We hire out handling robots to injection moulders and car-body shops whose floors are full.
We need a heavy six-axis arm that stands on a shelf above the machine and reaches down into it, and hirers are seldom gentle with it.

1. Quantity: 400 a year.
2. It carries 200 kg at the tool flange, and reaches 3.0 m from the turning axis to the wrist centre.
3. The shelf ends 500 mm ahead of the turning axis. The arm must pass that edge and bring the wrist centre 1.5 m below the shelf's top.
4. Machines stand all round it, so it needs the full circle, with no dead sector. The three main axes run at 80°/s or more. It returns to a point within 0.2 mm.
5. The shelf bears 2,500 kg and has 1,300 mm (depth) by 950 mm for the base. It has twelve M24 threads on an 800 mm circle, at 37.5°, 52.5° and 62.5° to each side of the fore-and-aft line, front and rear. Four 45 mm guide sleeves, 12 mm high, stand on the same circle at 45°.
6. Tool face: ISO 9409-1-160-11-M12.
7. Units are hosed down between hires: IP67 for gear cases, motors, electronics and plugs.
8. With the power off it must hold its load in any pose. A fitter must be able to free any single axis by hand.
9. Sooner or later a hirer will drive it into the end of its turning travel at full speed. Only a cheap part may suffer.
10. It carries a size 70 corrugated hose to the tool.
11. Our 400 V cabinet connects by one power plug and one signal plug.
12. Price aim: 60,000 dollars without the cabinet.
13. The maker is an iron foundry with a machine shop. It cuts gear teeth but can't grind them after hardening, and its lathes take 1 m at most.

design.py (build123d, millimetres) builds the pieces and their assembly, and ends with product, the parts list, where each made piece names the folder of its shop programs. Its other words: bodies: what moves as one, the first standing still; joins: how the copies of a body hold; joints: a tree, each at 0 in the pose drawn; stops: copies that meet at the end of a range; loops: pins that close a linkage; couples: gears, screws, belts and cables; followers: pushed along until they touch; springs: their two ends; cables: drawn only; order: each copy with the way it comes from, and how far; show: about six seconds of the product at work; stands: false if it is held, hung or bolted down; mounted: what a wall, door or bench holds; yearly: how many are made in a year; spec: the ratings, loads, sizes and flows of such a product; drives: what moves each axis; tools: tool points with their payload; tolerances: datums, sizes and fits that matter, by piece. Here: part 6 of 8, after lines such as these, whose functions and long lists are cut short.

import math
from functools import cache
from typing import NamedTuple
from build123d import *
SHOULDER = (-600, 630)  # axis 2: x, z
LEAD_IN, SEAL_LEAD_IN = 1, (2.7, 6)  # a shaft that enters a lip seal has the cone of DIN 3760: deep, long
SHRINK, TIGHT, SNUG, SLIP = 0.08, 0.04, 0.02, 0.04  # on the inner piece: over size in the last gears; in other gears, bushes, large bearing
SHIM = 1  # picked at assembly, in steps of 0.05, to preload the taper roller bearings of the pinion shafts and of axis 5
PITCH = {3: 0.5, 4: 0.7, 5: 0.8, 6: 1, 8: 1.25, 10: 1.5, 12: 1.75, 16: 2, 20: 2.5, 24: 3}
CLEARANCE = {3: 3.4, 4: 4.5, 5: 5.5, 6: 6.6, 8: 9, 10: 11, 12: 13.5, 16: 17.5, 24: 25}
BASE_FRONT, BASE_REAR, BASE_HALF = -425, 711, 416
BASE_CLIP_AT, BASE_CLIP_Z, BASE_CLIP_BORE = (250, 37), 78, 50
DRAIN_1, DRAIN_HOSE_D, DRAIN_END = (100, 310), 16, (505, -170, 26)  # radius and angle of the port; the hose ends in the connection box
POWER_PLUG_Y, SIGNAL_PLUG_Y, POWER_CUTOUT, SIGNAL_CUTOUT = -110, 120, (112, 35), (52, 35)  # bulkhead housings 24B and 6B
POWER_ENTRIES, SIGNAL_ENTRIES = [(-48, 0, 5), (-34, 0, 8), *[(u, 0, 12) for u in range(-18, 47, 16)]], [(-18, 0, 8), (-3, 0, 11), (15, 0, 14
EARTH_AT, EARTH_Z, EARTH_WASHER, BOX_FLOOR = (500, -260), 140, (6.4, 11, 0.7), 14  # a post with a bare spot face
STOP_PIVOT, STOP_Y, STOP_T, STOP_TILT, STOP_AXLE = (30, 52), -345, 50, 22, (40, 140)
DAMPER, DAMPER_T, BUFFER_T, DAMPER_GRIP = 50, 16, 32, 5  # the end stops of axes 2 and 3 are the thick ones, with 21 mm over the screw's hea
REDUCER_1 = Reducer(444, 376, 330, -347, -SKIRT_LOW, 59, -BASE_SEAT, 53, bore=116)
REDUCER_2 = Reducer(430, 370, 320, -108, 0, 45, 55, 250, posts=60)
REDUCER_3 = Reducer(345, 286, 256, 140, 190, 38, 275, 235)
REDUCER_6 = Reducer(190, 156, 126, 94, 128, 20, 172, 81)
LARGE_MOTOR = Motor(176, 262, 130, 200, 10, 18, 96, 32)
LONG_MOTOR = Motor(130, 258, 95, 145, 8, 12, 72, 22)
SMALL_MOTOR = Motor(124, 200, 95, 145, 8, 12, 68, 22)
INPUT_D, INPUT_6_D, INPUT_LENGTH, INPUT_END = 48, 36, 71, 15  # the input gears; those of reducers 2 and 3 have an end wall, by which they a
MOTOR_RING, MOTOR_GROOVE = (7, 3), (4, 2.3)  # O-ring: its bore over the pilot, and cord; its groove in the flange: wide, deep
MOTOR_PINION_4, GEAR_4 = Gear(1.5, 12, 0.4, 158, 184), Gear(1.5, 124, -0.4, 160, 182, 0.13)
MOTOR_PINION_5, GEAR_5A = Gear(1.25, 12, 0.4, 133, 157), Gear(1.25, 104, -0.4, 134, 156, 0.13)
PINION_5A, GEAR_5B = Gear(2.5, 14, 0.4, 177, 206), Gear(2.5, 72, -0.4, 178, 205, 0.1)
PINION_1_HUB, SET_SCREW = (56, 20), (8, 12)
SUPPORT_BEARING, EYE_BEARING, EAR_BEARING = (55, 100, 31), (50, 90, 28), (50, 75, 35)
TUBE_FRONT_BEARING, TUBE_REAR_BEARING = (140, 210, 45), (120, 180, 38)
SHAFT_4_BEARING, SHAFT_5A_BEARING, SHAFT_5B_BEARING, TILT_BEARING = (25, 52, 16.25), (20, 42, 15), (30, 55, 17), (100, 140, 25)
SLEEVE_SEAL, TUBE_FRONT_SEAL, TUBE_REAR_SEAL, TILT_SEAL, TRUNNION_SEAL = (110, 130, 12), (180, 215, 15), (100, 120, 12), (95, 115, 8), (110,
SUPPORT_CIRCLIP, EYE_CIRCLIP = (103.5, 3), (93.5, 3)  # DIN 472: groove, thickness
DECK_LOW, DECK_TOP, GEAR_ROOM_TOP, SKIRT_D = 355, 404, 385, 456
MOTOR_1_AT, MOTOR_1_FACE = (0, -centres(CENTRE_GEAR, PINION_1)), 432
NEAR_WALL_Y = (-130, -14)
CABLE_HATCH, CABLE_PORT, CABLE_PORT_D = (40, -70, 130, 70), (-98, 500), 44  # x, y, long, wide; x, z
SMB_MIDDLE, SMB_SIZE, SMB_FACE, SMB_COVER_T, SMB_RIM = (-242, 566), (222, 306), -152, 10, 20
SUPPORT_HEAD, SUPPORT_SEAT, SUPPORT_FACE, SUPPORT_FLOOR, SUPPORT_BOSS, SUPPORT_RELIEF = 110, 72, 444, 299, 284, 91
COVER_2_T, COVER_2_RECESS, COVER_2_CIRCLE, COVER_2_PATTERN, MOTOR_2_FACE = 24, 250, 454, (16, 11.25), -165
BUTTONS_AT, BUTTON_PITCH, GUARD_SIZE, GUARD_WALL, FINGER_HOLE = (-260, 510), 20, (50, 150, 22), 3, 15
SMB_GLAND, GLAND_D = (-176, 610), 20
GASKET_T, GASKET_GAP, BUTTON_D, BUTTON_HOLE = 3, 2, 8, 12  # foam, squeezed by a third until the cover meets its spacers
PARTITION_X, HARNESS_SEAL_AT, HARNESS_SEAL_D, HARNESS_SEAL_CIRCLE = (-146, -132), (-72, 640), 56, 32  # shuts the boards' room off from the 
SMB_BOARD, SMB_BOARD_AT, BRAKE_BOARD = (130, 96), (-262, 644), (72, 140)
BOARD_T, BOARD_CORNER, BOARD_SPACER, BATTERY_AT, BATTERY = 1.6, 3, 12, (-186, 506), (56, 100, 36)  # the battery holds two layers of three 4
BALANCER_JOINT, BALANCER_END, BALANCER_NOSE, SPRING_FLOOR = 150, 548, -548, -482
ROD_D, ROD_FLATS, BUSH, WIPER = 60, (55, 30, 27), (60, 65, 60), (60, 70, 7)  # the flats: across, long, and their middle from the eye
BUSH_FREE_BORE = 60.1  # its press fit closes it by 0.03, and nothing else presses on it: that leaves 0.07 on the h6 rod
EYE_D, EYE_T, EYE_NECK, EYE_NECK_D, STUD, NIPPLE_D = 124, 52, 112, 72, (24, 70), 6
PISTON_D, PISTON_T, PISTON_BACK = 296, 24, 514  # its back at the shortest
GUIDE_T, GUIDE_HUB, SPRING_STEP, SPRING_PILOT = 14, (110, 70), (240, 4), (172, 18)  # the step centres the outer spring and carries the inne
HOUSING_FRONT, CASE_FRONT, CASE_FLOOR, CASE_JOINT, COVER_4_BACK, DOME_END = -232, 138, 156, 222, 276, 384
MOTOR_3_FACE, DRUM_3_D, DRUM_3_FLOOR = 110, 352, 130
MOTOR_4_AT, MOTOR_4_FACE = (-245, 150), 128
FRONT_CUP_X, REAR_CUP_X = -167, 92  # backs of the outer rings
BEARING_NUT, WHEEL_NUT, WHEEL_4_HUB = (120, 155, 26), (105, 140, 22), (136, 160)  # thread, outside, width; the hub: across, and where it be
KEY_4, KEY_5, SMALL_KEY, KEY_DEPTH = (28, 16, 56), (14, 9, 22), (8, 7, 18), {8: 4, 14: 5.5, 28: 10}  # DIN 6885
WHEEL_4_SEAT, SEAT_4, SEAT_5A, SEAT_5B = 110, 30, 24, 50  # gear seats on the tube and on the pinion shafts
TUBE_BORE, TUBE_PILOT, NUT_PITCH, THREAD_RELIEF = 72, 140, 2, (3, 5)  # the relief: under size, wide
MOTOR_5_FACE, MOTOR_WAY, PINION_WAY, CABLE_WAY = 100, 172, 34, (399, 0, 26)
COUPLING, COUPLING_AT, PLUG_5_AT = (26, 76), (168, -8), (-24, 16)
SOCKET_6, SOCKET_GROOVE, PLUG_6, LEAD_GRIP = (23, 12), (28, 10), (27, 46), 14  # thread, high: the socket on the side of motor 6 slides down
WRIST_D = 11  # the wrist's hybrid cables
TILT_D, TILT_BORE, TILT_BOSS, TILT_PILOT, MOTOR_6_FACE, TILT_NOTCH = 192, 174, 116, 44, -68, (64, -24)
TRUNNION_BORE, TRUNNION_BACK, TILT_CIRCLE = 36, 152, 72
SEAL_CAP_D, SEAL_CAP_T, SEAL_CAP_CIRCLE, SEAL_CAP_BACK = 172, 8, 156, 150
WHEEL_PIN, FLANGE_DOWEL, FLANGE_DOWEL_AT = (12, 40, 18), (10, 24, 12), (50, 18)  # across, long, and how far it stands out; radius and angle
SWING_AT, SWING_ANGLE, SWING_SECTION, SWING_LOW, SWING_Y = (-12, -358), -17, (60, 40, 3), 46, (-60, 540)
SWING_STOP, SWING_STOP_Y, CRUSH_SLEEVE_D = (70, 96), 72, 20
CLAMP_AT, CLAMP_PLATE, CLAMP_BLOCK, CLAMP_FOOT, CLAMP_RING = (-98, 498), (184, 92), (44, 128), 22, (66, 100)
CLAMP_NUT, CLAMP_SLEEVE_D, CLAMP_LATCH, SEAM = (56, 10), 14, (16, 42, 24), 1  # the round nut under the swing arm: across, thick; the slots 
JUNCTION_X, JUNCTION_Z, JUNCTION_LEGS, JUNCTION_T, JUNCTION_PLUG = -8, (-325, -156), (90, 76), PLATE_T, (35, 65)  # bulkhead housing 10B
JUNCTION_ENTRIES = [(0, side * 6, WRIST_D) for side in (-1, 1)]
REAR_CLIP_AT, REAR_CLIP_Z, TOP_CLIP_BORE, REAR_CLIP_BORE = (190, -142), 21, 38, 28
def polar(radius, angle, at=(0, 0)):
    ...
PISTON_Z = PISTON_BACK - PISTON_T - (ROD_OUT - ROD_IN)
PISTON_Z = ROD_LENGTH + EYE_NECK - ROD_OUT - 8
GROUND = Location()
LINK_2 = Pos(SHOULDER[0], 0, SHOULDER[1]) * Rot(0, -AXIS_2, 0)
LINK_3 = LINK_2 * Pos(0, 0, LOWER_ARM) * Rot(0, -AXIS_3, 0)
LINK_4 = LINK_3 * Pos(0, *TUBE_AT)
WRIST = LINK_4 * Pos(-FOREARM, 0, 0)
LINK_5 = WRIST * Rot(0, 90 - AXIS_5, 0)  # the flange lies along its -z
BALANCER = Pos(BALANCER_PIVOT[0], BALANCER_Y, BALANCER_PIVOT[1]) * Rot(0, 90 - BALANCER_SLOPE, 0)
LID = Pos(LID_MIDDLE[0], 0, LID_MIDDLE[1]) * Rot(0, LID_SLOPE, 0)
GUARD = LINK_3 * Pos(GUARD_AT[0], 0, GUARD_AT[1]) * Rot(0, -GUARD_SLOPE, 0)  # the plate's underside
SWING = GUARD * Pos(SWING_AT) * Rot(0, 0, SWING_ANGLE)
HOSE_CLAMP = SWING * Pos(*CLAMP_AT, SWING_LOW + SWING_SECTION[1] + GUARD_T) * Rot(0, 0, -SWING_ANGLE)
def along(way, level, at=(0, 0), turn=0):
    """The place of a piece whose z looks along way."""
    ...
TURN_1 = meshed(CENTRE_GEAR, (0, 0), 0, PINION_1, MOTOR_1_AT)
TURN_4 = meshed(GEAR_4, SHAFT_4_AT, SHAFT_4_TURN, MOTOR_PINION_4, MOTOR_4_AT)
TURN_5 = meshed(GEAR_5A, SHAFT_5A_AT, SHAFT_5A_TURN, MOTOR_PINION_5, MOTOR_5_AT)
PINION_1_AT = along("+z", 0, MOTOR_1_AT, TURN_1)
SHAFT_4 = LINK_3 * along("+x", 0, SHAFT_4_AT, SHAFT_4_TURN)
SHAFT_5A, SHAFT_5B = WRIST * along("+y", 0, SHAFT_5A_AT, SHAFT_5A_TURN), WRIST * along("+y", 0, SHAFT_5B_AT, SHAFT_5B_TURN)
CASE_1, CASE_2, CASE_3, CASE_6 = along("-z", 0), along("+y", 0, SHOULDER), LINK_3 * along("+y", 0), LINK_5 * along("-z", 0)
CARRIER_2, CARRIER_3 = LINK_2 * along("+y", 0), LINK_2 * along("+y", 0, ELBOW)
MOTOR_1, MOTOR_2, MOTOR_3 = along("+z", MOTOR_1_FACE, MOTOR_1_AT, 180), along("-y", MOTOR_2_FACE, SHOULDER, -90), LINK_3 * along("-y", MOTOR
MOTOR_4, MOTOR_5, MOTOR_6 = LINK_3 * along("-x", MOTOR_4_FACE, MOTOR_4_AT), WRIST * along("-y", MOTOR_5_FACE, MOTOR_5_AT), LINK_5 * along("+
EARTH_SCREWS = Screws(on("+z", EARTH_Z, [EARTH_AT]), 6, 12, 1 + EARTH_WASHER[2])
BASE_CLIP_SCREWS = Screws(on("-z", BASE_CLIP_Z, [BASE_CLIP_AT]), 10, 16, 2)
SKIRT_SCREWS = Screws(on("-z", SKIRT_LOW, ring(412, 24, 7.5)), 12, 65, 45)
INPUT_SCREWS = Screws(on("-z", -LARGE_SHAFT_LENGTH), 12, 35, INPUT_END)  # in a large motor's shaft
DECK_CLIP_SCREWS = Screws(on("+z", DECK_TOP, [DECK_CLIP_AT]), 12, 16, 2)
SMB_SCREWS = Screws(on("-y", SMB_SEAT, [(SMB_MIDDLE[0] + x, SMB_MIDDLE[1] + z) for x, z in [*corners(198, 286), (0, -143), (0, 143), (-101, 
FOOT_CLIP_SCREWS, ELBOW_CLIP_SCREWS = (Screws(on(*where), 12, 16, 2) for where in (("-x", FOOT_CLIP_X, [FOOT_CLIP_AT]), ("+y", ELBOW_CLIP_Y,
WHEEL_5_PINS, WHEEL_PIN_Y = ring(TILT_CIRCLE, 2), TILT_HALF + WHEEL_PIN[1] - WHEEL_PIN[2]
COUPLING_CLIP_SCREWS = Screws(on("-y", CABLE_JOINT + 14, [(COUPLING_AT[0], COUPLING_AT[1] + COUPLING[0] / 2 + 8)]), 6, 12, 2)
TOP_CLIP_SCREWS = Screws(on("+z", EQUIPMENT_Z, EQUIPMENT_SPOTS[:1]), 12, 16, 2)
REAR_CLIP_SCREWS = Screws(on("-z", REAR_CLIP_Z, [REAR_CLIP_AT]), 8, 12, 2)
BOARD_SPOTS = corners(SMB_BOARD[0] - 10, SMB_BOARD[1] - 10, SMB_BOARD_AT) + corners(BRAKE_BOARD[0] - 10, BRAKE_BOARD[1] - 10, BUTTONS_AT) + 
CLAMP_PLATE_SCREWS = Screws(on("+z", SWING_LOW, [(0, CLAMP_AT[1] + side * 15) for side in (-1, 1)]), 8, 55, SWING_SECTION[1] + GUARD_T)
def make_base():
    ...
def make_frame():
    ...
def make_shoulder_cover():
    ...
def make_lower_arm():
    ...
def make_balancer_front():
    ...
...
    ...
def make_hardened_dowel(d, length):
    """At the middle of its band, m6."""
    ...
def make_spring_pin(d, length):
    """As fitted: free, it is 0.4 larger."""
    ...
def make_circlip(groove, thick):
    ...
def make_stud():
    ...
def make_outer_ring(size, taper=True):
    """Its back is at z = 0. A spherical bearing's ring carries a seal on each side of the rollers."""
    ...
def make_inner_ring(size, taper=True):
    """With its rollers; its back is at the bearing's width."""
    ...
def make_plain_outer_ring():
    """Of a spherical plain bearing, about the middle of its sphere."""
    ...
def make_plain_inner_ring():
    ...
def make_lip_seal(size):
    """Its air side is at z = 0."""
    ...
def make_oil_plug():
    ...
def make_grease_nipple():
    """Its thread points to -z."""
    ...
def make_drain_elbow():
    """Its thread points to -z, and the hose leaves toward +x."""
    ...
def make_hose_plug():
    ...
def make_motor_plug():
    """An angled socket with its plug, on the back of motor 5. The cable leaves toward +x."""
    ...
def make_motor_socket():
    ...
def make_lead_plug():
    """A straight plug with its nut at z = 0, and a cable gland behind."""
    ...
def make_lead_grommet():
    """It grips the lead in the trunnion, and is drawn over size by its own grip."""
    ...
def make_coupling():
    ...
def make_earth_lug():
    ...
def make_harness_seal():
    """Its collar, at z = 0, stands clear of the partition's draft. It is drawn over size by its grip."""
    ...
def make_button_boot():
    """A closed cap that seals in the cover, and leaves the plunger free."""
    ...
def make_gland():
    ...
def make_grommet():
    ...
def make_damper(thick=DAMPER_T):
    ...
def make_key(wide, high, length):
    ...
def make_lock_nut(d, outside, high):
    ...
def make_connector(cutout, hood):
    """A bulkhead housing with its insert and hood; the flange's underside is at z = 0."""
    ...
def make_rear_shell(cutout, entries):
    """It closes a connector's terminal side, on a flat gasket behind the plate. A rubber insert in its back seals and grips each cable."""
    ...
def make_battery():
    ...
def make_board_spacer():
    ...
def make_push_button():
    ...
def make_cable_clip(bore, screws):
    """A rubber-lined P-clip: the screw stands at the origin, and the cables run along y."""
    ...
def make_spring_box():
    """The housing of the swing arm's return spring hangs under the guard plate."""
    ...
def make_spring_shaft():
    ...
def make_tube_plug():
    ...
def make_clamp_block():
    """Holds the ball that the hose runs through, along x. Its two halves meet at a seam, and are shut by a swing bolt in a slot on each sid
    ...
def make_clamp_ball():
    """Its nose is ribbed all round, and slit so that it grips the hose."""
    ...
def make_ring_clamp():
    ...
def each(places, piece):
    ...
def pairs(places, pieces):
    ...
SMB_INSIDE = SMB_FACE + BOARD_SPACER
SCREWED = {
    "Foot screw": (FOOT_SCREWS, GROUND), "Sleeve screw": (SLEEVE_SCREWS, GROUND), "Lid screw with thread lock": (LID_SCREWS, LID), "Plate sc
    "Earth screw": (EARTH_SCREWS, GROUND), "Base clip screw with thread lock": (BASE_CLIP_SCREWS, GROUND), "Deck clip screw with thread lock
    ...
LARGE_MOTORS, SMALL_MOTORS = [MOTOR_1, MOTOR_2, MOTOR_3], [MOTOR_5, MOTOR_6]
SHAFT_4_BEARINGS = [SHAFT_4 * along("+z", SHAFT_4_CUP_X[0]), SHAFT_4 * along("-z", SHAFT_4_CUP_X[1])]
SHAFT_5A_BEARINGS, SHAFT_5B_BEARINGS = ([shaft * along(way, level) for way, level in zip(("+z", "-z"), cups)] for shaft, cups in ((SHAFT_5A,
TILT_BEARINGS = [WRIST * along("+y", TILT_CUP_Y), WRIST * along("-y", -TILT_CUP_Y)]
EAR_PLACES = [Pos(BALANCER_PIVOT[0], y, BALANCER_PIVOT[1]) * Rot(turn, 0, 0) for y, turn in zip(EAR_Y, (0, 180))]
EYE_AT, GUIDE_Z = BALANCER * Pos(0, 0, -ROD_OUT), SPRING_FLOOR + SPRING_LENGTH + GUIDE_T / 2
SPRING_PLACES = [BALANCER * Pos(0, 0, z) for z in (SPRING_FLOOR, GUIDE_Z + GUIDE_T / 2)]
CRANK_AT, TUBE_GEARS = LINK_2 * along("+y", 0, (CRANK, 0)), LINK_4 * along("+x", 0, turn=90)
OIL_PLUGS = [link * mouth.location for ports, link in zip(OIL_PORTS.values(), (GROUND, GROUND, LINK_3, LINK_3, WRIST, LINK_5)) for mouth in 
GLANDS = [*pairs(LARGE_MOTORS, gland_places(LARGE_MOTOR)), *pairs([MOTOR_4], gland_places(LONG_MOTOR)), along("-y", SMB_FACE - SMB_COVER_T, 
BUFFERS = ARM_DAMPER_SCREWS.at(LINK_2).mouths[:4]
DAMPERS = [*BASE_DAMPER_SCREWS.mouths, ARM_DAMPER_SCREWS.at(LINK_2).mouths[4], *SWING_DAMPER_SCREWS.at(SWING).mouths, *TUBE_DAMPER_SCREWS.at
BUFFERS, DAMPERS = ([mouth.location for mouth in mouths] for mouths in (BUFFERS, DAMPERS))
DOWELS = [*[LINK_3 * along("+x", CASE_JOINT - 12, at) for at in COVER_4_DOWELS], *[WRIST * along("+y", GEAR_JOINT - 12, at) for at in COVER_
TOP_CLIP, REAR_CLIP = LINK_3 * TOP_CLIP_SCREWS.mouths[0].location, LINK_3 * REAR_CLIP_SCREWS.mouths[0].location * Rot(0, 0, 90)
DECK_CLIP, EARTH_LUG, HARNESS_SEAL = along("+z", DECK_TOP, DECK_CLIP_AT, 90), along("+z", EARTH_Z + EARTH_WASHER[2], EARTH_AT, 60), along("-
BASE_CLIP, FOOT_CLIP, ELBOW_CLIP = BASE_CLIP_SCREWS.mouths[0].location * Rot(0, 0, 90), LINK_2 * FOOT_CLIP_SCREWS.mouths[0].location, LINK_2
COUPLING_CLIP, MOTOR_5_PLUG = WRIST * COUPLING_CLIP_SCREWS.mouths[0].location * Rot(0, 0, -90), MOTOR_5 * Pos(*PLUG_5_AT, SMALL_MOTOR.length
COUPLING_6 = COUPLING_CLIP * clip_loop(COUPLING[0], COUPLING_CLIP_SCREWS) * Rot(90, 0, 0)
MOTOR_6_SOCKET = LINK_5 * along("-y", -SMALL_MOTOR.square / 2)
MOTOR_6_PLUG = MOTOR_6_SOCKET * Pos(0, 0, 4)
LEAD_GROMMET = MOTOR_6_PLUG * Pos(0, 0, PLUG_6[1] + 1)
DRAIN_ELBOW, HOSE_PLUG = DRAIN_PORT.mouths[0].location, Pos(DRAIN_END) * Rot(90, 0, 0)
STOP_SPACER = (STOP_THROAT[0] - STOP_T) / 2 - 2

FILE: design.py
SHIM_4, SHIM_5A, SHIM_5B, TILT_SHIM = (42, SHAFT_4_BEARING[1]), (30, SHAFT_5A_BEARING[1]), (45, SHAFT_5B_BEARING[1]), (TILT_BEARING[0], 120)


def shim(size):
    return Pos(0, 0, -SHIM) * annulus(size[0] + 0.06, size[1], 0, SHIM)


def screwed(name):
    screws, link = SCREWED[name]
    return [place * make_cap_screw(screws.d, screws.length) for place in screws.places(link)]


if __name__ == "__main__":
    assembly = Compound(children=[
        GROUND * make_base(),  # Base-1
        GROUND * make_cable_sleeve(),  # Cable sleeve-1
        STOP_PIN_AT * make_stop_pin(),  # Stop pin-1
        along("+y", -BASE_HALF + 4, STOP_PIVOT) * make_stop_axle(),  # Stop axle-1
        *each([along(way, STOP_Y + side * (STOP_T / 2 + 1), STOP_PIVOT) for way, side in (("-y", -1), ("+y", 1))], annulus(STOP_AXLE[0] + 1, STOP_AXLE[0] + 16, 0, STOP_SPACER)),  # Stop spacer
        LID * make_box_lid(),  # Box lid-1
        PLATE_AT * make_connector_plate(),  # Connector plate-1
        PLATE_AT * PLUGS[0][0] * make_connector(POWER_CUTOUT, 30),  # Power connector-1
        PLATE_AT * PLUGS[1][0] * make_connector(SIGNAL_CUTOUT, 30),  # Signal connector-1

        PLATE_AT * PLUGS[0][0] * make_rear_shell(POWER_CUTOUT, POWER_ENTRIES),  # Power connector shell-1
        PLATE_AT * PLUGS[1][0] * make_rear_shell(SIGNAL_CUTOUT, SIGNAL_ENTRIES),  # Signal connector shell-1
        EARTH_LUG * make_earth_lug(),  # Earth lug-1
        EARTH_SCREWS.mouths[0].location * annulus(*EARTH_WASHER[:2], 0, EARTH_WASHER[2]),  # Earth washer-1
        BASE_CLIP * make_cable_clip(BASE_CLIP_BORE, BASE_CLIP_SCREWS),  # Base cable clip-1
        DRAIN_ELBOW * make_drain_elbow(),  # Drain elbow-1
        HOSE_PLUG * make_hose_plug(),  # Drain hose plug-1
        *each(DAMPERS, make_damper()),  # Damper
        *each(BUFFERS, make_damper(BUFFER_T)),  # Buffer
        CASE_1 * reducer_case(REDUCER_1, CASE_1_HOLES.clear(sunk=REDUCER_1.flange_t - SKIRT_SCREWS.grip)),  # Reducer 1 case-1
        CASE_1 * reducer_carrier(REDUCER_1, [CARRIER_1_HOLES.tapped(""), CARRIER_1_DRAIN], 0),  # Reducer 1 carrier-1
        *pairs([CASE_1], reducer_discs(REDUCER_1, 0)),  # Reducer 1 disc
        *pairs([CASE_1], reducer_bearings(REDUCER_1)),  # Reducer 1 main bearing
        CASE_1 * make_centre_gear(),  # Reducer 1 centre gear-1
        GROUND * make_frame(),  # Frame-1
        along("-z", GEAR_ROOM_TOP + 16) * make_lip_seal(SLEEVE_SEAL),  # Sleeve seal-1
        PINION_1_AT * make_pinion_1(),  # Axis 1 pinion-1
        PINION_1_AT * SET_SCREW_MOUTH.location * make_set_screw(),  # Pinion set screw with thread lock-1
        *each(LARGE_MOTORS, motor_housing(LARGE_MOTOR)),  # Large motor housing
        *each(LARGE_MOTORS, motor_cover(LARGE_MOTOR)),  # Large motor cover
        *each(LARGE_MOTORS, motor_stator(LARGE_MOTOR)),  # Large motor stator
        *each([*LARGE_MOTORS, MOTOR_2 * Pos(0, 0, -brake_bay(LARGE_MOTOR))], motor_brake(LARGE_MOTOR)),  # Large motor brake
        *each(LARGE_MOTORS, motor_resolver(LARGE_MOTOR)),  # Large motor resolver
        *pairs(LARGE_MOTORS, motor_bearings(LARGE_MOTOR)),  # Large motor bearing
        *each([along("+z", MOTOR_1_FACE, MOTOR_1_AT, TURN_1), along("-y", MOTOR_2_FACE, SHOULDER), LINK_3 * along("-y", MOTOR_3_FACE)], motor_rotor(LARGE_MOTOR)),  # Large motor rotor
        *each(LARGE_MOTORS, motor_ring(LARGE_MOTOR)),  # Large motor O-ring
        *each([MOTOR_4, *SMALL_MOTORS], motor_ring(SMALL_MOTOR)),  # Small motor O-ring
        DECK_CLIP * make_cable_clip(TOP_CLIP_BORE, DECK_CLIP_SCREWS),  # Deck cable clip-1
        HARNESS_SEAL * make_harness_seal(),  # Harness seal-1
        *each(GLANDS, make_gland()),  # Cable gland
        along("-y", NEAR_WALL_Y[0], CABLE_PORT) * make_grommet(),  # Cable grommet-1
        CASE_2 * reducer_case(REDUCER_2, [CASE_2_HOLES.tapped("")]),  # Reducer 2 case-1
        CARRIER_2 * reducer_carrier(REDUCER_2, CARRIER_2_HOLES.clear(), INPUT_D),  # Reducer 2 carrier-1
        *pairs([CARRIER_2], reducer_discs(REDUCER_2, INPUT_D)),  # Reducer 2 disc
        *pairs([CASE_2], reducer_bearings(REDUCER_2)),  # Reducer 2 main bearing
        CASE_2 * reducer_input(MOTOR_2_FACE),  # Reducer 2 input gear-1
        GROUND * make_shoulder_cover(),  # Shoulder cover-1
        *each(OIL_PLUGS, make_oil_plug()),  # Oil plug
        CASE_2 * make_support_shaft(),  # Support shaft-1
        CARRIER_2 * Pos(0, 0, SUPPORT_FLOOR) * make_outer_ring(SUPPORT_BEARING, False),  # Support bearing outer ring-1
        CASE_2 * Pos(0, 0, SUPPORT_FLOOR) * make_inner_ring(SUPPORT_BEARING, False),  # Support bearing inner ring-1
        CARRIER_2 * Pos(0, 0, SUPPORT_CONE_Y) * make_circlip(*SUPPORT_CIRCLIP),  # Support circlip-1
        SMB_COVER_AT * make_electronics_cover(),  # Electronics cover-1
        SMB_COVER_AT * Pos(0, 0, -GASKET_T) * make_electronics_gasket(),  # Electronics gasket-1
        *each([mouth.location for mouth in SMB_SCREWS.mouths], annulus(6.4, 12, 0, GASKET_GAP)),  # Gasket spacer
        *each([along("-y", SMB_FACE - SMB_COVER_T, at) for at in BUTTON_SPOTS], make_button_boot()),  # Button boot
        along("-y", SMB_FACE - SMB_COVER_T, BUTTONS_AT) * make_button_guard(),  # Button guard-1
        *each([along("+y", SMB_FACE, at) for at in BOARD_SPOTS], make_board_spacer()),  # Board spacer
        along("+y", SMB_INSIDE, SMB_BOARD_AT) * make_measurement_board(),  # Serial measurement board-1
        along("-y", SMB_INSIDE + BOARD_T, BUTTONS_AT) * make_brake_release_board(),  # Brake release board-1
        *each([along("-y", SMB_INSIDE, at) for at in BUTTON_SPOTS], make_push_button()),  # Brake release button
        BATTERY_LID_AT * make_battery_lid(),  # Battery lid-1
        along("+y", SMB_FACE - SMB_COVER_T, BATTERY_AT) * make_battery(),  # Battery-1
        LINK_2 * make_lower_arm(),  # Lower arm-1
        CRANK_AT * make_crank_pin(),  # Crank pin-1
        CRANK_AT * make_pin_spacer(),  # Pin spacer-1
        CRANK_AT * Pos(0, 0, EYE_FAR_Y - EYE_BEARING[2]) * make_inner_ring(EYE_BEARING, False),  # Eye bearing inner ring-1
        EYE_AT * along("+y", -EYE_BEARING[2] / 2) * make_outer_ring(EYE_BEARING, False),  # Eye bearing outer ring-1
        EYE_AT * along("+y", EYE_BEARING[2] / 2) * make_circlip(*EYE_CIRCLIP),  # Eye circlip-1
        FOOT_CLIP * make_cable_clip(TOP_CLIP_BORE, FOOT_CLIP_SCREWS),  # Foot cable clip-1
        ELBOW_CLIP * make_cable_clip(TOP_CLIP_BORE, ELBOW_CLIP_SCREWS),  # Elbow cable clip-1
        LINK_2 * SHIELD_AT * make_hose_shield(),  # Hose shield-1
        *each([RING_CLAMP, WRIST_RING], make_ring_clamp()),  # Ring clamp
        WRIST * WRIST_BRACKET_AT * make_wrist_bracket(),  # Wrist bracket-1
        *each(EAR_PLACES, make_balancer_ear()),  # Balancer ear
        *each(EAR_PLACES, along("+y", 0) * make_plain_outer_ring()),  # Ear bearing outer ring
        *each(EAR_PLACES, along("+y", 0) * make_plain_inner_ring()),  # Ear bearing inner ring
        BALANCER * make_balancer_front(),  # Balancer front housing-1
        BALANCER * make_balancer_rear(),  # Balancer rear housing-1
        BALANCER * Pos(0, 0, BALANCER_END) * make_balancer_cap(),  # Balancer cap-1
        BALANCER * CLIP_AT * make_cable_bracket(),  # Cable bracket-1
        BALANCER * make_guide_tube(),  # Guide tube-1
        BALANCER * Pos(0, 0, GUIDE_TUBE_FRONT) * make_lip_seal(WIPER),  # Rod wiper-1
        *each([BALANCER * Pos(0, 0, z) for z in (*BUSH_Z, GUIDE_Z - BUSH[2] / 2)], annulus(BUSH_FREE_BORE, BUSH[1] + TIGHT, 0, BUSH[2])),  # Rod bush
        EYE_AT * make_rod_eye(),  # Rod eye-1
        EYE_AT * EYE_NIPPLE.location * make_grease_nipple(),  # Eye grease nipple-1
        EYE_AT * Pos(0, 0, EYE_NECK + STUD[1] / 2) * make_stud(),  # Rod stud-1
        EYE_AT * Pos(0, 0, EYE_NECK) * make_balancer_rod(),  # Balancer rod-1
        BALANCER * Pos(0, 0, PISTON_Z) * make_piston(),  # Piston-1
        BALANCER * Pos(0, 0, PISTON_Z + PISTON_T) * make_piston_sleeve(),  # Piston sleeve-1
        BALANCER * Pos(0, 0, GUIDE_Z) * make_spring_guide(),  # Spring guide-1
        *each(SPRING_PLACES, make_outer_spring()),  # Outer spring
        *each([place * Pos(0, 0, SPRING_STEP[1]) for place in SPRING_PLACES], make_inner_spring()),  # Inner spring
        CASE_3 * reducer_case(REDUCER_3, CASE_3_HOLES.clear()),  # Reducer 3 case-1
        CARRIER_3 * reducer_carrier(REDUCER_3, [CARRIER_3_HOLES.tapped("")], INPUT_D),  # Reducer 3 carrier-1
        *pairs([CARRIER_3], reducer_discs(REDUCER_3, INPUT_D)),  # Reducer 3 disc
        *pairs([CASE_3], reducer_bearings(REDUCER_3)),  # Reducer 3 main bearing
        CASE_3 * reducer_input(MOTOR_3_FACE),  # Reducer 3 input gear-1
        LINK_3 * make_arm_housing(),  # Arm housing-1
        LINK_3 * make_gear_cover_4(),  # Arm gear cover-1
        *each(DOWELS, make_pin(8, 24)),  # Dowel
        LINK_4 * along("+x", COVER_4_BACK) * make_cable_dome(),  # Cable dome-1
        MOTOR_4 * motor_housing(LONG_MOTOR),  # Long motor housing-1
        MOTOR_4 * motor_cover(LONG_MOTOR),  # Long motor cover-1
        MOTOR_4 * motor_stator(LONG_MOTOR),  # Long motor stator-1
        MOTOR_4 * motor_brake(LONG_MOTOR),  # Long motor brake-1
        MOTOR_4 * motor_resolver(LONG_MOTOR),  # Long motor resolver-1
        *pairs([MOTOR_4], motor_bearings(LONG_MOTOR)),  # Long motor bearing
        MOTOR_4 * Rot(0, 0, -TURN_4) * motor_rotor(LONG_MOTOR, MOTOR_PINION_4, MOTOR_4_FACE),  # Long motor rotor-1
        SHAFT_4 * make_pinion_shaft_4(),  # Axis 4 pinion shaft-1
        SHAFT_4 * make_gear_4(),  # Axis 4 gear-1
        *each([SHAFT_4 * key_place(SEAT_4, GEAR_4), SHAFT_5A * key_place(SEAT_5A, GEAR_5A)], make_key(*SMALL_KEY)),  # Gear key
        SHAFT_5B * key_place(SEAT_5B, GEAR_5B, KEY_5) * make_key(*KEY_5),  # Second gear key-1
        *each(SHAFT_4_BEARINGS, make_outer_ring(SHAFT_4_BEARING)),  # Axis 4 shaft bearing cup
        *each(SHAFT_4_BEARINGS, make_inner_ring(SHAFT_4_BEARING)),  # Axis 4 shaft bearing cone
        SHAFT_4_BEARINGS[1] * shim(SHIM_4),  # Axis 4 shim-1
        LINK_4 * make_tube(),  # Tube-1
        LINK_4 * along("-x", FRONT_CUP_X) * make_outer_ring(TUBE_FRONT_BEARING),  # Front tube bearing cup-1
        LINK_4 * along("-x", FRONT_CUP_X) * make_inner_ring(TUBE_FRONT_BEARING),  # Front tube bearing cone-1
        LINK_4 * along("+x", REAR_CUP_X) * make_outer_ring(TUBE_REAR_BEARING),  # Rear tube bearing cup-1
        LINK_4 * along("+x", REAR_CUP_X) * make_inner_ring(TUBE_REAR_BEARING),  # Rear tube bearing cone-1
        LINK_4 * along("+x", HOUSING_FRONT + LEAD_IN) * make_lip_seal(TUBE_FRONT_SEAL),  # Front tube seal-1
        LINK_4 * along("-x", COVER_4_BACK - 2) * make_lip_seal(TUBE_REAR_SEAL),  # Rear tube seal-1
        LINK_4 * along("+x", REAR_CONE_X) * make_lock_nut(*BEARING_NUT),  # Bearing nut-1
        TUBE_GEARS * make_wheel_4(),  # Axis 4 wheel-1
        LINK_4 * Pos(TUBE_KEY_X, 0, WHEEL_4_SEAT / 2 - TUBE_KEY_DEPTH) * make_key(*KEY_4),  # Wheel key-1
        LINK_4 * along("+x", WHEEL_NUT_X) * make_lock_nut(*WHEEL_NUT),  # Wheel nut-1
        LINK_4 * HATCH_AT * make_tube_hatch(),  # Tube hatch-1
        WRIST * make_wrist_fork(),  # Wrist fork-1
        WRIST * make_gear_cover_5(),  # Wrist gear cover-1
        WRIST * make_cable_cover(),  # Cable cover-1
        *each(SMALL_MOTORS, motor_housing(SMALL_MOTOR)),  # Small motor housing
        *each(SMALL_MOTORS, motor_cover(SMALL_MOTOR)),  # Small motor cover
        *each(SMALL_MOTORS, motor_stator(SMALL_MOTOR)),  # Small motor stator
        *each(SMALL_MOTORS, motor_brake(SMALL_MOTOR)),  # Small motor brake
        *each(SMALL_MOTORS, motor_resolver(SMALL_MOTOR)),  # Small motor resolver
        *pairs(SMALL_MOTORS, motor_bearings(SMALL_MOTOR)),  # Small motor bearing
        *each([MOTOR_5 * Rot(0, 0, -TURN_5), LINK_5 * along("+z", MOTOR_6_FACE)], motor_rotor(SMALL_MOTOR, MOTOR_PINION_5, MOTOR_5_FACE)),  # Small motor rotor
        MOTOR_5_PLUG * make_motor_plug(),  # Small motor plug-1
        MOTOR_6_SOCKET * make_motor_socket(),  # Small motor socket-1
        MOTOR_6_PLUG * make_lead_plug(),  # Motor 6 plug-1
        LEAD_GROMMET * make_lead_grommet(),  # Lead grommet-1
        COUPLING_6 * make_coupling(),  # Motor 6 coupling-1
        COUPLING_CLIP * make_cable_clip(COUPLING[0], COUPLING_CLIP_SCREWS),  # Coupling clip-1
        SHAFT_5A * make_pinion_shaft_5a(),  # Axis 5 first shaft-1
        SHAFT_5A * make_gear_5a(),  # Axis 5 first gear-1
        SHAFT_5B * make_pinion_shaft_5b(),  # Axis 5 second shaft-1
        SHAFT_5B * make_gear_5b(),  # Axis 5 second gear-1
        *each(SHAFT_5A_BEARINGS, make_outer_ring(SHAFT_5A_BEARING)),  # First shaft bearing cup
        *each(SHAFT_5A_BEARINGS, make_inner_ring(SHAFT_5A_BEARING)),  # First shaft bearing cone
        *each(SHAFT_5B_BEARINGS, make_outer_ring(SHAFT_5B_BEARING)),  # Second shaft bearing cup
        *each(SHAFT_5B_BEARINGS, make_inner_ring(SHAFT_5B_BEARING)),  # Second shaft bearing cone
        SHAFT_5A_BEARINGS[1] * shim(SHIM_5A),  # First shaft shim-1
        SHAFT_5B_BEARINGS[1] * shim(SHIM_5B),  # Second shaft shim-1
        LINK_5 * along("+y", -TILT_CONE_Y) * shim(TILT_SHIM),  # Tilt shim-1
        *each(TILT_BEARINGS, make_outer_ring(TILT_BEARING)),  # Tilt bearing cup
        *each(TILT_BEARINGS, make_inner_ring(TILT_BEARING)),  # Tilt bearing cone
        *each(TILT_BEARINGS, Pos(0, 0, -TILT_SEAL[2] - 1) * make_lip_seal(TILT_SEAL)),  # Tilt seal
        LINK_5 * make_tilt_housing(),  # Tilt housing-1
        LINK_5 * along("+y", 0) * make_wheel_5(),  # Axis 5 wheel-1
        LINK_5 * along("-y", 0) * make_trunnion(),  # Trunnion-1
        *each([LINK_5 * along("-y", WHEEL_PIN_Y, at) for at in WHEEL_5_PINS], make_spring_pin(*WHEEL_PIN[:2])),  # Wheel spring pin
        WRIST * along("-y", 0) * make_seal_cap(),  # Seal cap-1
        WRIST * along("+y", 2 - SEAL_CAP_BACK) * make_lip_seal(TRUNNION_SEAL),  # Trunnion seal-1
        CASE_6 * reducer_case(REDUCER_6, CASE_6_HOLES.clear()),  # Reducer 6 case-1
        CASE_6 * reducer_carrier(REDUCER_6, [CARRIER_6_HOLES.tapped("")._replace(kind="flat"), CARRIER_6_DOWEL], INPUT_6_D),  # Reducer 6 carrier-1
        *pairs([CASE_6], reducer_discs(REDUCER_6, INPUT_6_D)),  # Reducer 6 disc
        *pairs([CASE_6], reducer_bearings(REDUCER_6)),  # Reducer 6 main bearing
        CASE_6 * make_input_gear_6(),  # Reducer 6 input gear-1
        CASE_6 * make_tool_flange(),  # Tool flange-1
        CASE_6 * along("+z", REDUCER_6.out - FLANGE_DOWEL[2], polar(*FLANGE_DOWEL_AT)) * make_hardened_dowel(*FLANGE_DOWEL[:2]),  # Flange dowel-1
        LINK_3 * JUNCTION_AT * make_junction_bracket(),  # Junction bracket-1

        JUNCTION * make_connector(JUNCTION_PLUG[::-1], 58),  # Junction connector-1
        JUNCTION * make_rear_shell(JUNCTION_PLUG[::-1], JUNCTION_ENTRIES),  # Junction connector shell-1
        TOP_CLIP * make_cable_clip(TOP_CLIP_BORE, TOP_CLIP_SCREWS),  # Top cable clip-1
        REAR_CLIP * make_cable_clip(REAR_CLIP_BORE, REAR_CLIP_SCREWS),  # Rear cable clip-1
        GUARD * make_guard_plate(),  # Guard plate-1
        RAIL_AT * make_guard_rail(),  # Guard rail-1
        FOOT_AT * make_guard_foot(),  # Guard foot-1
        GUSSET_AT * make_guard_gusset(),  # Guard gusset-1
        SWING * SWING_STOP_AT * make_swing_stop(),  # Swing stop-1
        GUARD * Pos(SWING_AT) * make_spring_box(),  # Spring box-1
        SWING * make_spring_shaft(),  # Spring box shaft-1
        SWING * make_swing_arm(),  # Swing arm-1
        *each([SWING * along(way, y, (0, SWING_LOW + SWING_SECTION[1] / 2)) for way, y in zip(("-y", "+y"), SWING_Y)], make_tube_plug()),  # Tube plug
        SWING * Pos(0, 0, SWING_LOW + SWING_SECTION[2]) * annulus(CLEARANCE[12], CRUSH_SLEEVE_D, 0, SWING_SECTION[1] - 2 * SWING_SECTION[2]),  # Crush sleeve-1
        CLAMP_PLATE_AT * make_clamp_plate(),  # Clamp plate-1
        SWING * CLAMP_NUT_AT * make_clamp_nut(),  # Clamp nut-1
        *each([SWING * mouth.offset(SWING_SECTION[2]).location for mouth in CLAMP_PLATE_SCREWS.mouths], annulus(CLEARANCE[8], CLAMP_SLEEVE_D, 0, SWING_SECTION[1] - 2 * SWING_SECTION[2])),  # Clamp sleeve
        HOSE_CLAMP * make_clamp_block(),  # Hose clamp block-1
        HOSE_CLAMP * Pos(0, 0, CLAMP_FOOT + CLAMP_BLOCK[1] / 2) * make_clamp_ball(),  # Hose clamp ball-1
        *screwed("Foot screw"),  # Foot screw
        *screwed("Sleeve screw"),  # Sleeve screw
        *screwed("Lid screw with thread lock"),  # Lid screw with thread lock
        *screwed("Plate screw with thread lock"),  # Plate screw with thread lock
        *screwed("Base damper screw"),  # Base damper screw
        *screwed("Earth screw"),  # Earth screw
        *screwed("Base clip screw with thread lock"),  # Base clip screw with thread lock
        *screwed("Deck clip screw with thread lock"),  # Deck clip screw with thread lock
        *screwed("Power connector screw"),  # Power connector screw
        *screwed("Signal connector screw"),  # Signal connector screw
        *screwed("Reducer 1 case screw"),  # Reducer 1 case screw
        *screwed("Motor 1 screw"),  # Motor 1 screw
        *screwed("Reducer 2 case screw"),  # Reducer 2 case screw
        *screwed("Shoulder cover screw"),  # Shoulder cover screw
        *screwed("Motor 2 screw with thread sealant"),  # Motor 2 screw with thread sealant
        *screwed("Support shaft screw"),  # Support shaft screw
        *screwed("Ear screw"),  # Ear screw
        *screwed("Electronics cover screw"),  # Electronics cover screw
        *screwed("Button guard screw with thread lock"),  # Button guard screw with thread lock
        *screwed("Battery screw with thread lock"),  # Battery screw with thread lock
        *screwed("Battery lid screw with thread sealant"),  # Battery lid screw with thread sealant
        *screwed("Board screw with thread lock"),  # Board screw with thread lock
        *screwed("Reducer 2 output screw"),  # Reducer 2 output screw
        *screwed("Crank pin screw"),  # Crank pin screw
        *screwed("Arm damper screw"),  # Arm damper screw
        *screwed("Reducer 3 output screw"),  # Reducer 3 output screw
        *screwed("Shield screw with thread lock"),  # Shield screw with thread lock
        *screwed("Ring clamp screw with thread lock"),  # Ring clamp screw with thread lock
        *screwed("Foot clip screw with thread lock"),  # Foot clip screw with thread lock
        *screwed("Elbow clip screw with thread lock"),  # Elbow clip screw with thread lock
        *screwed("Balancer screw"),  # Balancer screw
        *screwed("Balancer cap screw"),  # Balancer cap screw
        *screwed("Cable bracket screw with thread lock"),  # Cable bracket screw with thread lock
        *screwed("Piston screw with thread lock"),  # Piston screw with thread lock
        *screwed("Guide tube screw with thread lock"),  # Guide tube screw with thread lock
        *screwed("Reducer 2 input screw with thread lock"),  # Reducer 2 input screw with thread lock
        *screwed("Reducer 3 input screw with thread lock"),  # Reducer 3 input screw with thread lock
        *screwed("Reducer 3 case screw"),  # Reducer 3 case screw
        *screwed("Motor 3 screw with thread sealant"),  # Motor 3 screw with thread sealant
        *screwed("Motor 4 screw"),  # Motor 4 screw
        *screwed("Arm gear cover screw"),  # Arm gear cover screw
        *screwed("Dome screw"),  # Dome screw
        *screwed("Guard foot screw with thread lock"),  # Guard foot screw with thread lock
        *screwed("Junction bracket screw with thread lock"),  # Junction bracket screw with thread lock
        *screwed("Junction connector screw"),  # Junction connector screw
        *screwed("Top clip screw with thread lock"),  # Top clip screw with thread lock
        *screwed("Rear clip screw with thread lock"),  # Rear clip screw with thread lock
        *screwed("Spring box screw with thread lock"),  # Spring box screw with thread lock
        *screwed("Swing damper screw"),  # Swing damper screw
        *screwed("Swing arm screw"),  # Swing arm screw
        *screwed("Hose clamp screw with thread lock"),  # Hose clamp screw with thread lock
        *screwed("Clamp plate screw with thread lock"),  # Clamp plate screw with thread lock
        *screwed("Wrist screw"),  # Wrist screw
        *screwed("Hatch screw with thread lock"),  # Hatch screw with thread lock
        *screwed("Motor 5 screw"),  # Motor 5 screw
        *screwed("Wrist gear cover screw"),  # Wrist gear cover screw
        *screwed("Cable cover screw"),  # Cable cover screw
        *screwed("Tube damper screw"),  # Tube damper screw
        *screwed("Wrist damper screw"),  # Wrist damper screw
        *screwed("Seal cap screw"),  # Seal cap screw
        *screwed("Coupling clip screw with thread lock"),  # Coupling clip screw with thread lock
        *screwed("Wheel screw"),  # Wheel screw
        *screwed("Trunnion screw"),  # Trunnion screw
        *screwed("Motor 6 screw with thread sealant"),  # Motor 6 screw with thread sealant
        *screwed("Reducer 6 case screw"),  # Reducer 6 case screw
        *screwed("Flange screw with thread lock"),  # Flange screw with thread lock
        *screwed("Wrist bracket screw with thread lock"),  # Wrist bracket screw with thread lock
        *screwed("Wrist ring screw with thread lock"),  # Wrist ring screw with thread lock
    ])


# ======== The product
ORANGE, YELLOW = "#e8701a paint", "#e0a820 paint"
IRON, ALLOY, GEAR_STEEL, SHAFT_STEEL, PLATE = "ductile iron", "aluminium A356", "case-hardening steel 16MnCr5", "alloy steel 42CrMo4", "mild steel S235"


def point(where, *at):
    return [round(v, 3) for v in (where * Pos(*at)).position]


def heading(where, *way):
    return [round(v, 6) for v in (where * Pos(*way)).position - where.position]


def made(folder, material, finish, **more):
    return dict(folder=folder, material=material, finish=finish, **more)


def bought(name, material, finish, grams, **more):
    return dict(bought=name, material=material, finish=finish, grams=grams, **more)


def thread(d, pitch, start, end, male=True):
    return {"male": male, "d": d, "pitch": pitch, "from": list(start), "to": list(end)}


def servo(size, m, name, kilograms):
    socket = [thread(GLAND_D, 1.5, point(place, 0, 0, 0), point(place, 0, 0, -8), False) for place in gland_places(m)]
    parts = {"housing": ("aluminium", ORANGE, 0.2), "cover": ("aluminium", ORANGE, 0.04), "stator": ("steel and copper", "copper", 0.37), "brake": ("steel", "blackened steel", 0.12),
             "resolver": ("steel and copper", "black plastic", 0.02), "bearing": ("bearing steel 100Cr6", "ground steel", 0.01), "rotor": ("case-hardening steel 16MnCr5", "ground steel", 0.23)}
    tapped = {"cover": socket, "rotor": INPUT_SCREWS.threads() * (m is LARGE_MOTOR)}
    return {f"{size} motor {part}": bought(name, material, finish, round(1000 * kilograms * share), threads=tapped.get(part, [])) for part, (material, finish, share) in parts.items()}


def cycloidal(axis, r, name, kilograms, case=(), carrier=()):
    name = f"cycloidal reducer {name}, {r.ratio} : 1, with its angular-contact main bearings and seal"
    parts = {"case": (ORANGE, 0.32, case), "carrier": ("blackened steel", 0.42, carrier), "disc": ("ground steel", 0.08, ()), "main bearing": ("ground steel", 0.025, ()),
             "centre gear" if r.bore else "input gear": ("ground steel", 0.11 if r.bore else 0.007 if kilograms > 20 else 0.02, ())}
    return {f"Reducer {axis} {part}": bought(name, GEAR_STEEL, finish, round(1000 * kilograms * share), threads=list(holes)) for part, (finish, share, holes) in parts.items()}


def bearing(name, kind, size, rings=("cup", "cone")):
    grams = 0.0044 * (size[1] ** 2 - size[0] ** 2) * size[2]
    return {f"{name} {part}": bought("%s, %g x %g x %g" % (kind, *size), "bearing steel 100Cr6", "ground steel", round(grams * share)) for part, share in zip(rings, (0.38, 0.62))}


def lip_seal(size):
    return bought("rotary shaft seal %d x %d x %d, type A, nbr" % size, "rubber", "black rubber", round(0.0017 * (size[1] ** 2 - size[0] ** 2) * size[2]))


def shim_ring(size):
    return bought("shim ring %d x %d x %d, steel, DIN 988" % (*size, SHIM), "steel DC01", "bright steel", round(0.00617 * (size[1] ** 2 - size[0] ** 2) * SHIM))


def lock_nut(name, size, grams):
    return bought(f"shaft lock nut {name}, M{size[0]} x {NUT_PITCH}, self-locking", "steel C45", "blackened steel", grams, threads=[thread(size[0], NUT_PITCH, (0, 0, 0), (0, 0, size[2]), False)])


def p_clip(bore_d, screws, grams, finish="black rubber"):
    return bought(f"P-clip {bore_d} mm, band 24 wide, rubber-lined steel, M{screws.d}", PLATE, finish, grams)


RINGS = ("outer ring", "inner ring")
SMALL_SERVO = "AC servo motor 124 square with pinion, 400 V 2 kW, 9.5 N m rated, 30 N m peak, 3000 rpm, with shaft seal, resolver, thermal sensor and 24 V brake of 12 N m"
# The screws that carry torque or spring force are class 12.9, tightened to 37 (M8), 74 (M10), 128 (M12), 319 (M16) and 1000 N m (M24).
# The piston screw then holds 250 kN, three times the springs' pull, and stretches by 0.3; it presses on its hardened sleeve with 570 MPa, and on piston and rod with 140
# Their friction holds 17.7 kN m at the output of reducer 3 and 2.2 at the tool flange; at wheel 5 it holds 2.4, and two spring pins, which shear at 4.1, take the rest
HIGH_TENSILE = ("Foot screw", "Reducer", "Wrist screw", "Wheel screw", "Flange screw", "Balancer screw", "Ear screw", "Crank pin screw")
PIECES = {
    "Base": made("base", IRON, ORANGE), "Frame": made("frame", IRON, ORANGE), "Shoulder cover": made("shoulder_cover", IRON, ORANGE), "Lower arm": made("lower_arm", IRON, ORANGE),
    "Arm housing": made("arm_housing", IRON, ORANGE), "Arm gear cover": made("gear_cover_4", ALLOY, ORANGE), "Cable dome": made("cable_dome", ALLOY, ORANGE),
    "Tube": made("tube", IRON, ORANGE, threads=[thread(d, NUT_PITCH, (start, 0, 0), (end, 0, 0)) for d, start, end in TUBE_THREADS]),
    "Wrist fork": made("wrist_fork", IRON, ORANGE), "Wrist gear cover": made("gear_cover_5", ALLOY, ORANGE), "Cable cover": made("cable_cover", ALLOY, "#f08518 paint"), "Tilt housing": made("tilt_housing", IRON, ORANGE),
    "Balancer front housing": made("balancer_front", IRON, ORANGE), "Balancer rear housing": made("balancer_rear", IRON, ORANGE), "Balancer ear": made("balancer_ear", IRON, ORANGE),
    "Balancer cap": made("balancer_cap", ALLOY, "aluminium"), "Spring guide": made("spring_guide", IRON, "cast iron"), "Rod eye": made("rod_eye", IRON, ORANGE),
    "Balancer rod": made("balancer_rod", "hardened shaft steel", "ground steel"), "Piston": made("piston", "steel C45", "bright steel"), "Piston sleeve": made("piston_sleeve", SHAFT_STEEL, "blackened steel"),
    # The springs are hot-coiled 51CrV4, peened and preset, with ground ends
    "Outer spring": made("outer_spring", "spring steel", "blackened steel"), "Inner spring": made("inner_spring", "spring steel", "blackened steel"),
    "Cable sleeve": made("cable_sleeve", "steel C45", "bright steel"), "Support shaft": made("support_shaft", SHAFT_STEEL, "blackened steel"), "Crank pin": made("crank_pin", SHAFT_STEEL, "blackened steel"),
    "Pin spacer": made("pin_spacer", "steel C45", "blackened steel"), "Guide tube": made("guide_tube", "steel C45", "blackened steel"), "Seal cap": made("seal_cap", "steel C45", "zinc steel"),
    "Trunnion": made("trunnion", SHAFT_STEEL, "bright steel"), "Tool flange": made("tool_flange", SHAFT_STEEL, "zinc steel"),
    "Axis 1 pinion": made("pinion_1", GEAR_STEEL, "ground steel"), "Axis 4 wheel": made("wheel_4", GEAR_STEEL, "ground steel"), "Axis 4 gear": made("gear_4", GEAR_STEEL, "ground steel"),
    "Axis 4 pinion shaft": made("pinion_shaft_4", GEAR_STEEL, "ground steel"), "Axis 5 first gear": made("gear_5a", GEAR_STEEL, "ground steel"), "Axis 5 first shaft": made("pinion_shaft_5a", GEAR_STEEL, "ground steel"),
    "Axis 5 second gear": made("gear_5b", GEAR_STEEL, "ground steel"), "Axis 5 second shaft": made("pinion_shaft_5b", GEAR_STEEL, "ground steel"), "Axis 5 wheel": made("wheel_5", GEAR_STEEL, "ground steel"),
    "Stop pin": made("stop_pin", PLATE, "zinc steel"), "Stop axle": made("stop_axle", SHAFT_STEEL, "blackened steel"),
    "Box lid": made("box_lid", "galvanised steel DX51D", "zinc steel"), "Connector plate": made("connector_plate", "galvanised steel DX51D", "zinc steel"),
    "Electronics cover": made("electronics_cover", "aluminium 5052-H32", ORANGE), "Electronics gasket": made("electronics_gasket", "foam", "black rubber"),  # closed-cell EPDM
    "Button guard": made("button_guard", "PA6-GF30", "black plastic"), "Tube hatch": made("tube_hatch", PLATE, ORANGE), "Battery lid": made("battery_lid", "aluminium 5052-H32", ORANGE),
    "Serial measurement board": made("measurement_board", "FR4", "green"), "Brake release board": made("brake_release_board", "FR4", "green"),
    "Guard plate": made("guard_plate", PLATE, ORANGE), "Guard rail": made("guard_rail", PLATE, ORANGE), "Guard foot": made("guard_foot", PLATE, ORANGE), "Guard gusset": made("guard_gusset", PLATE, ORANGE),
    "Swing stop": made("swing_stop", PLATE, ORANGE), "Swing arm": made("swing_arm", PLATE, YELLOW), "Clamp plate": made("clamp_plate", PLATE, YELLOW), "Clamp nut": made("clamp_nut", PLATE, "blackened steel"), "Hose shield": made("hose_shield", PLATE, YELLOW), "Wrist bracket": made("wrist_bracket", PLATE, YELLOW),
    "Cable bracket": made("cable_bracket", PLATE, YELLOW), "Junction bracket": made("junction_bracket", PLATE, ORANGE),
    **servo("Large", LARGE_MOTOR, "AC servo motor 176 square, 400 V 5 kW, 24 N m rated, 75 N m peak, 4000 rpm, with shaft seal, resolver, thermal sensor and 24 V brake of 42 N m (two in motor 2)", 25),
    **servo("Long", LONG_MOTOR, "AC servo motor 130 square with pinion, 400 V 3.5 kW, 18 N m rated, 50 N m peak, 3000 rpm, with shaft seal, resolver, thermal sensor and 24 V brake of 20 N m", 15),
    **servo("Small", SMALL_MOTOR, SMALL_SERVO, 10), "Small motor plug": bought(SMALL_SERVO, "zinc", "nickel-plated", 140),
    "Small motor socket": bought(SMALL_SERVO, "zinc", "nickel-plated", 30, threads=[thread(SOCKET_6[0], 1, (0, 0, SOCKET_6[1]), (0, 0, 3))]),
    "Motor 6 plug": bought("straight hybrid cable plug M23 with cable gland, keyed, 630 V 20 A with brake and resolver poles, IP67", "zinc", "nickel-plated", 80, threads=[thread(SOCKET_6[0], 1, (0, 0, 0), (0, 0, SOCKET_6[1] - 3), False)]),
    "Lead grommet": bought(f"split strain-relief grommet for a {TRUNNION_BORE} mm bore, cable of {WRIST_D} mm", "rubber NBR", "black rubber", 16),
    "Motor 6 coupling": bought("hybrid cable coupling M23, plug and socket, keyed, 630 V 20 A with brake and resolver poles, IP67", "zinc", "nickel-plated", 150),
    **cycloidal(1, REDUCER_1, "size 500 hollow", 150, carrier=CARRIER_1_HOLES.threads()),
    **cycloidal(2, REDUCER_2, "size 550 for 21 kN m in an emergency stop", 118, case=CASE_2_HOLES.threads()),
    **cycloidal(3, REDUCER_3, "size 450", 62, carrier=CARRIER_3_HOLES.threads()),
    **cycloidal(6, REDUCER_6, "size 80", 11, carrier=CARRIER_6_HOLES.threads()),
    **bearing("Support bearing", "spherical roller bearing BS2-2211, sealed, clearance C4", SUPPORT_BEARING, RINGS), **bearing("Eye bearing", "spherical roller bearing BS2-2210, sealed, with lubrication groove and holes", EYE_BEARING, RINGS),
    **bearing("Ear bearing", "spherical plain bearing GE50 UK-2RS, maintenance-free, hard chrome on PTFE fabric, sealed", EAR_BEARING, RINGS), **bearing("Front tube bearing", "taper roller bearing 32028", TUBE_FRONT_BEARING),
    **bearing("Rear tube bearing", "taper roller bearing 32024", TUBE_REAR_BEARING), **bearing("Axis 4 shaft bearing", "taper roller bearing 30205", SHAFT_4_BEARING),
    **bearing("First shaft bearing", "taper roller bearing 32004", SHAFT_5A_BEARING), **bearing("Second shaft bearing", "taper roller bearing 32006", SHAFT_5B_BEARING), **bearing("Tilt bearing", "taper roller bearing 32920", TILT_BEARING),
    "Sleeve seal": lip_seal(SLEEVE_SEAL), "Front tube seal": lip_seal(TUBE_FRONT_SEAL), "Rear tube seal": lip_seal(TUBE_REAR_SEAL), "Tilt seal": lip_seal(TILT_SEAL), "Trunnion seal": lip_seal(TRUNNION_SEAL),
    "Rod bush": bought("wrapped composite bush %d x %d x %d" % BUSH, "steel, bronze and PTFE", "bronze", 220), "Rod wiper": bought("metal-cased rod wiper %d x %d x %d, nbr" % WIPER, "rubber", "black rubber", 16),
    **{f"{name} circlip": bought(f"internal retaining ring DIN 472, {size[1]} x {circlip[1]}", "spring steel", "blackened steel", grams, flexible=True)
       for name, size, circlip, grams in (("Support", SUPPORT_BEARING, SUPPORT_CIRCLIP, 42), ("Eye", EYE_BEARING, EYE_CIRCLIP, 38))},
    "Flange dowel": bought("hardened dowel pin %d m6 x %d, steel, ISO 8734" % FLANGE_DOWEL[:2], "bearing steel 100Cr6", "ground steel", 14.8),
    "Wheel spring pin": bought("coiled spring pin %d x %d, heavy duty, ISO 8748" % WHEEL_PIN[:2], "spring steel", "blackened steel", 26),
    "Pinion set screw with thread lock": {"bought": "ISO4026 M%dx%d" % SET_SCREW}, "Dowel": {"bought": "ISO2338 8x24"},
    "Rod stud": bought("stud M%d x %d, class 12.9, with thread lock" % STUD, SHAFT_STEEL, "blackened steel", 210, threads=[thread(STUD[0], PITCH[STUD[0]], (0, 0, 0), (0, 0, -STUD[1]))]),
    **{f"{size} motor O-ring": {"bought": "ORING %dx%d" % (m.pilot + MOTOR_RING[0], MOTOR_RING[1]), "material": "rubber NBR"} for size, m in (("Large", LARGE_MOTOR), ("Small", SMALL_MOTOR))},
    "Axis 4 shim": shim_ring(SHIM_4), "First shaft shim": shim_ring(SHIM_5A), "Second shaft shim": shim_ring(SHIM_5B), "Tilt shim": shim_ring(TILT_SHIM),
    "Gasket spacer": bought(f"spacer sleeve 6.4 x 12 x {GASKET_GAP}", PLATE, "zinc steel", 1), "Crush sleeve": bought(f"spacer sleeve 13.5 x {CRUSH_SLEEVE_D} x 34", PLATE, "zinc steel", 46),
    "Clamp sleeve": bought(f"spacer sleeve 9 x {CLAMP_SLEEVE_D} x 34", PLATE, "zinc steel", 24),
    "Harness seal": bought(f"split cable entry seal for a {HARNESS_SEAL_D} mm hole, six cables of 8 mm, IP67", "rubber EPDM", "black rubber", 50),
    "Button boot": bought(f"closed sealing boot for a push button, {BUTTON_HOLE} mm hole, plunger of {BUTTON_D} mm, IP67", "silicone", "black rubber", 1),
    "Earth lug": bought("crimp ring terminal M6, 4-6 mm2, for the protective earth", "copper, tinned", "tin", 2), "Earth washer": bought("serrated lock washer DIN 6798 A 6.4", "spring steel", "zinc steel", 0.4),
    "Drain elbow": bought("adjustable elbow fitting M20 x 1.5 with hose tail and clip, with thread sealant", PLATE, "zinc steel", 120, threads=[thread(20, 1.5, (0, 0, 0), (0, 0, -12))]),
    "Drain hose plug": bought(f"crimped hose end with blanking cap, for an oil hose of {DRAIN_HOSE_D} mm", PLATE, "zinc steel", 70),
    "Stop spacer": bought("spacer ring %d x %d x %d" % (STOP_AXLE[0] + 1, STOP_AXLE[0] + 16, STOP_SPACER), PLATE, "blackened steel", 36),
    **{name: bought("parallel key DIN6885 A %d x %d x %d" % key, "steel C45", "bright steel", grams) for name, key, grams in (("Gear key", SMALL_KEY, 7), ("Second gear key", KEY_5, 13), ("Wheel key", KEY_4, 176))},
    "Bearing nut": lock_nut("KMK24", BEARING_NUT, 1450), "Wheel nut": lock_nut("KMK21", WHEEL_NUT, 1100),
    "Oil plug": bought("taper screw plug DIN906 M20x1.5, steel, hexagon socket 10, with thread sealant", PLATE, "blackened steel", 19, threads=[thread(20, 1.5, (0, 0, 0), (0, 0, -10))]),
    "Eye grease nipple": bought(f"grease nipple DIN 71412 A, M{NIPPLE_D}", PLATE, "zinc steel", 2, threads=[thread(NIPPLE_D, 1, (0, 0, 0), (0, 0, -5))]),
    "Cable gland": bought("brass cable gland M20 x 1.5, cable 8 to 14 mm, IP68", "brass", "nickel-plated", 50, threads=[thread(GLAND_D, 1.5, (0, 0, 0), (0, 0, -6))]),
    "Cable grommet": bought("open rubber grommet for a 44 mm hole, bore 39", "rubber", "black rubber", 12),
    "Damper": bought("rubber buffer 50 x 50 x 16 with steel insert", "rubber NBR", "black rubber", 60), "Buffer": bought(f"polyurethane buffer {DAMPER} x {DAMPER} x {BUFFER_T}, 95 Shore A, with steel insert", "TPU", "black rubber", 110),
    "Power connector": bought("industrial connector size 24B, bulkhead housing with modular insert, 9 poles of 40 A, 18 of 16 A and earth, 500 V", "aluminium", "grey paint", 420),
    "Signal connector": bought("industrial connector size 6B, bulkhead housing with insert, 24 poles, 250 V 10 A", "aluminium", "grey paint", 190),
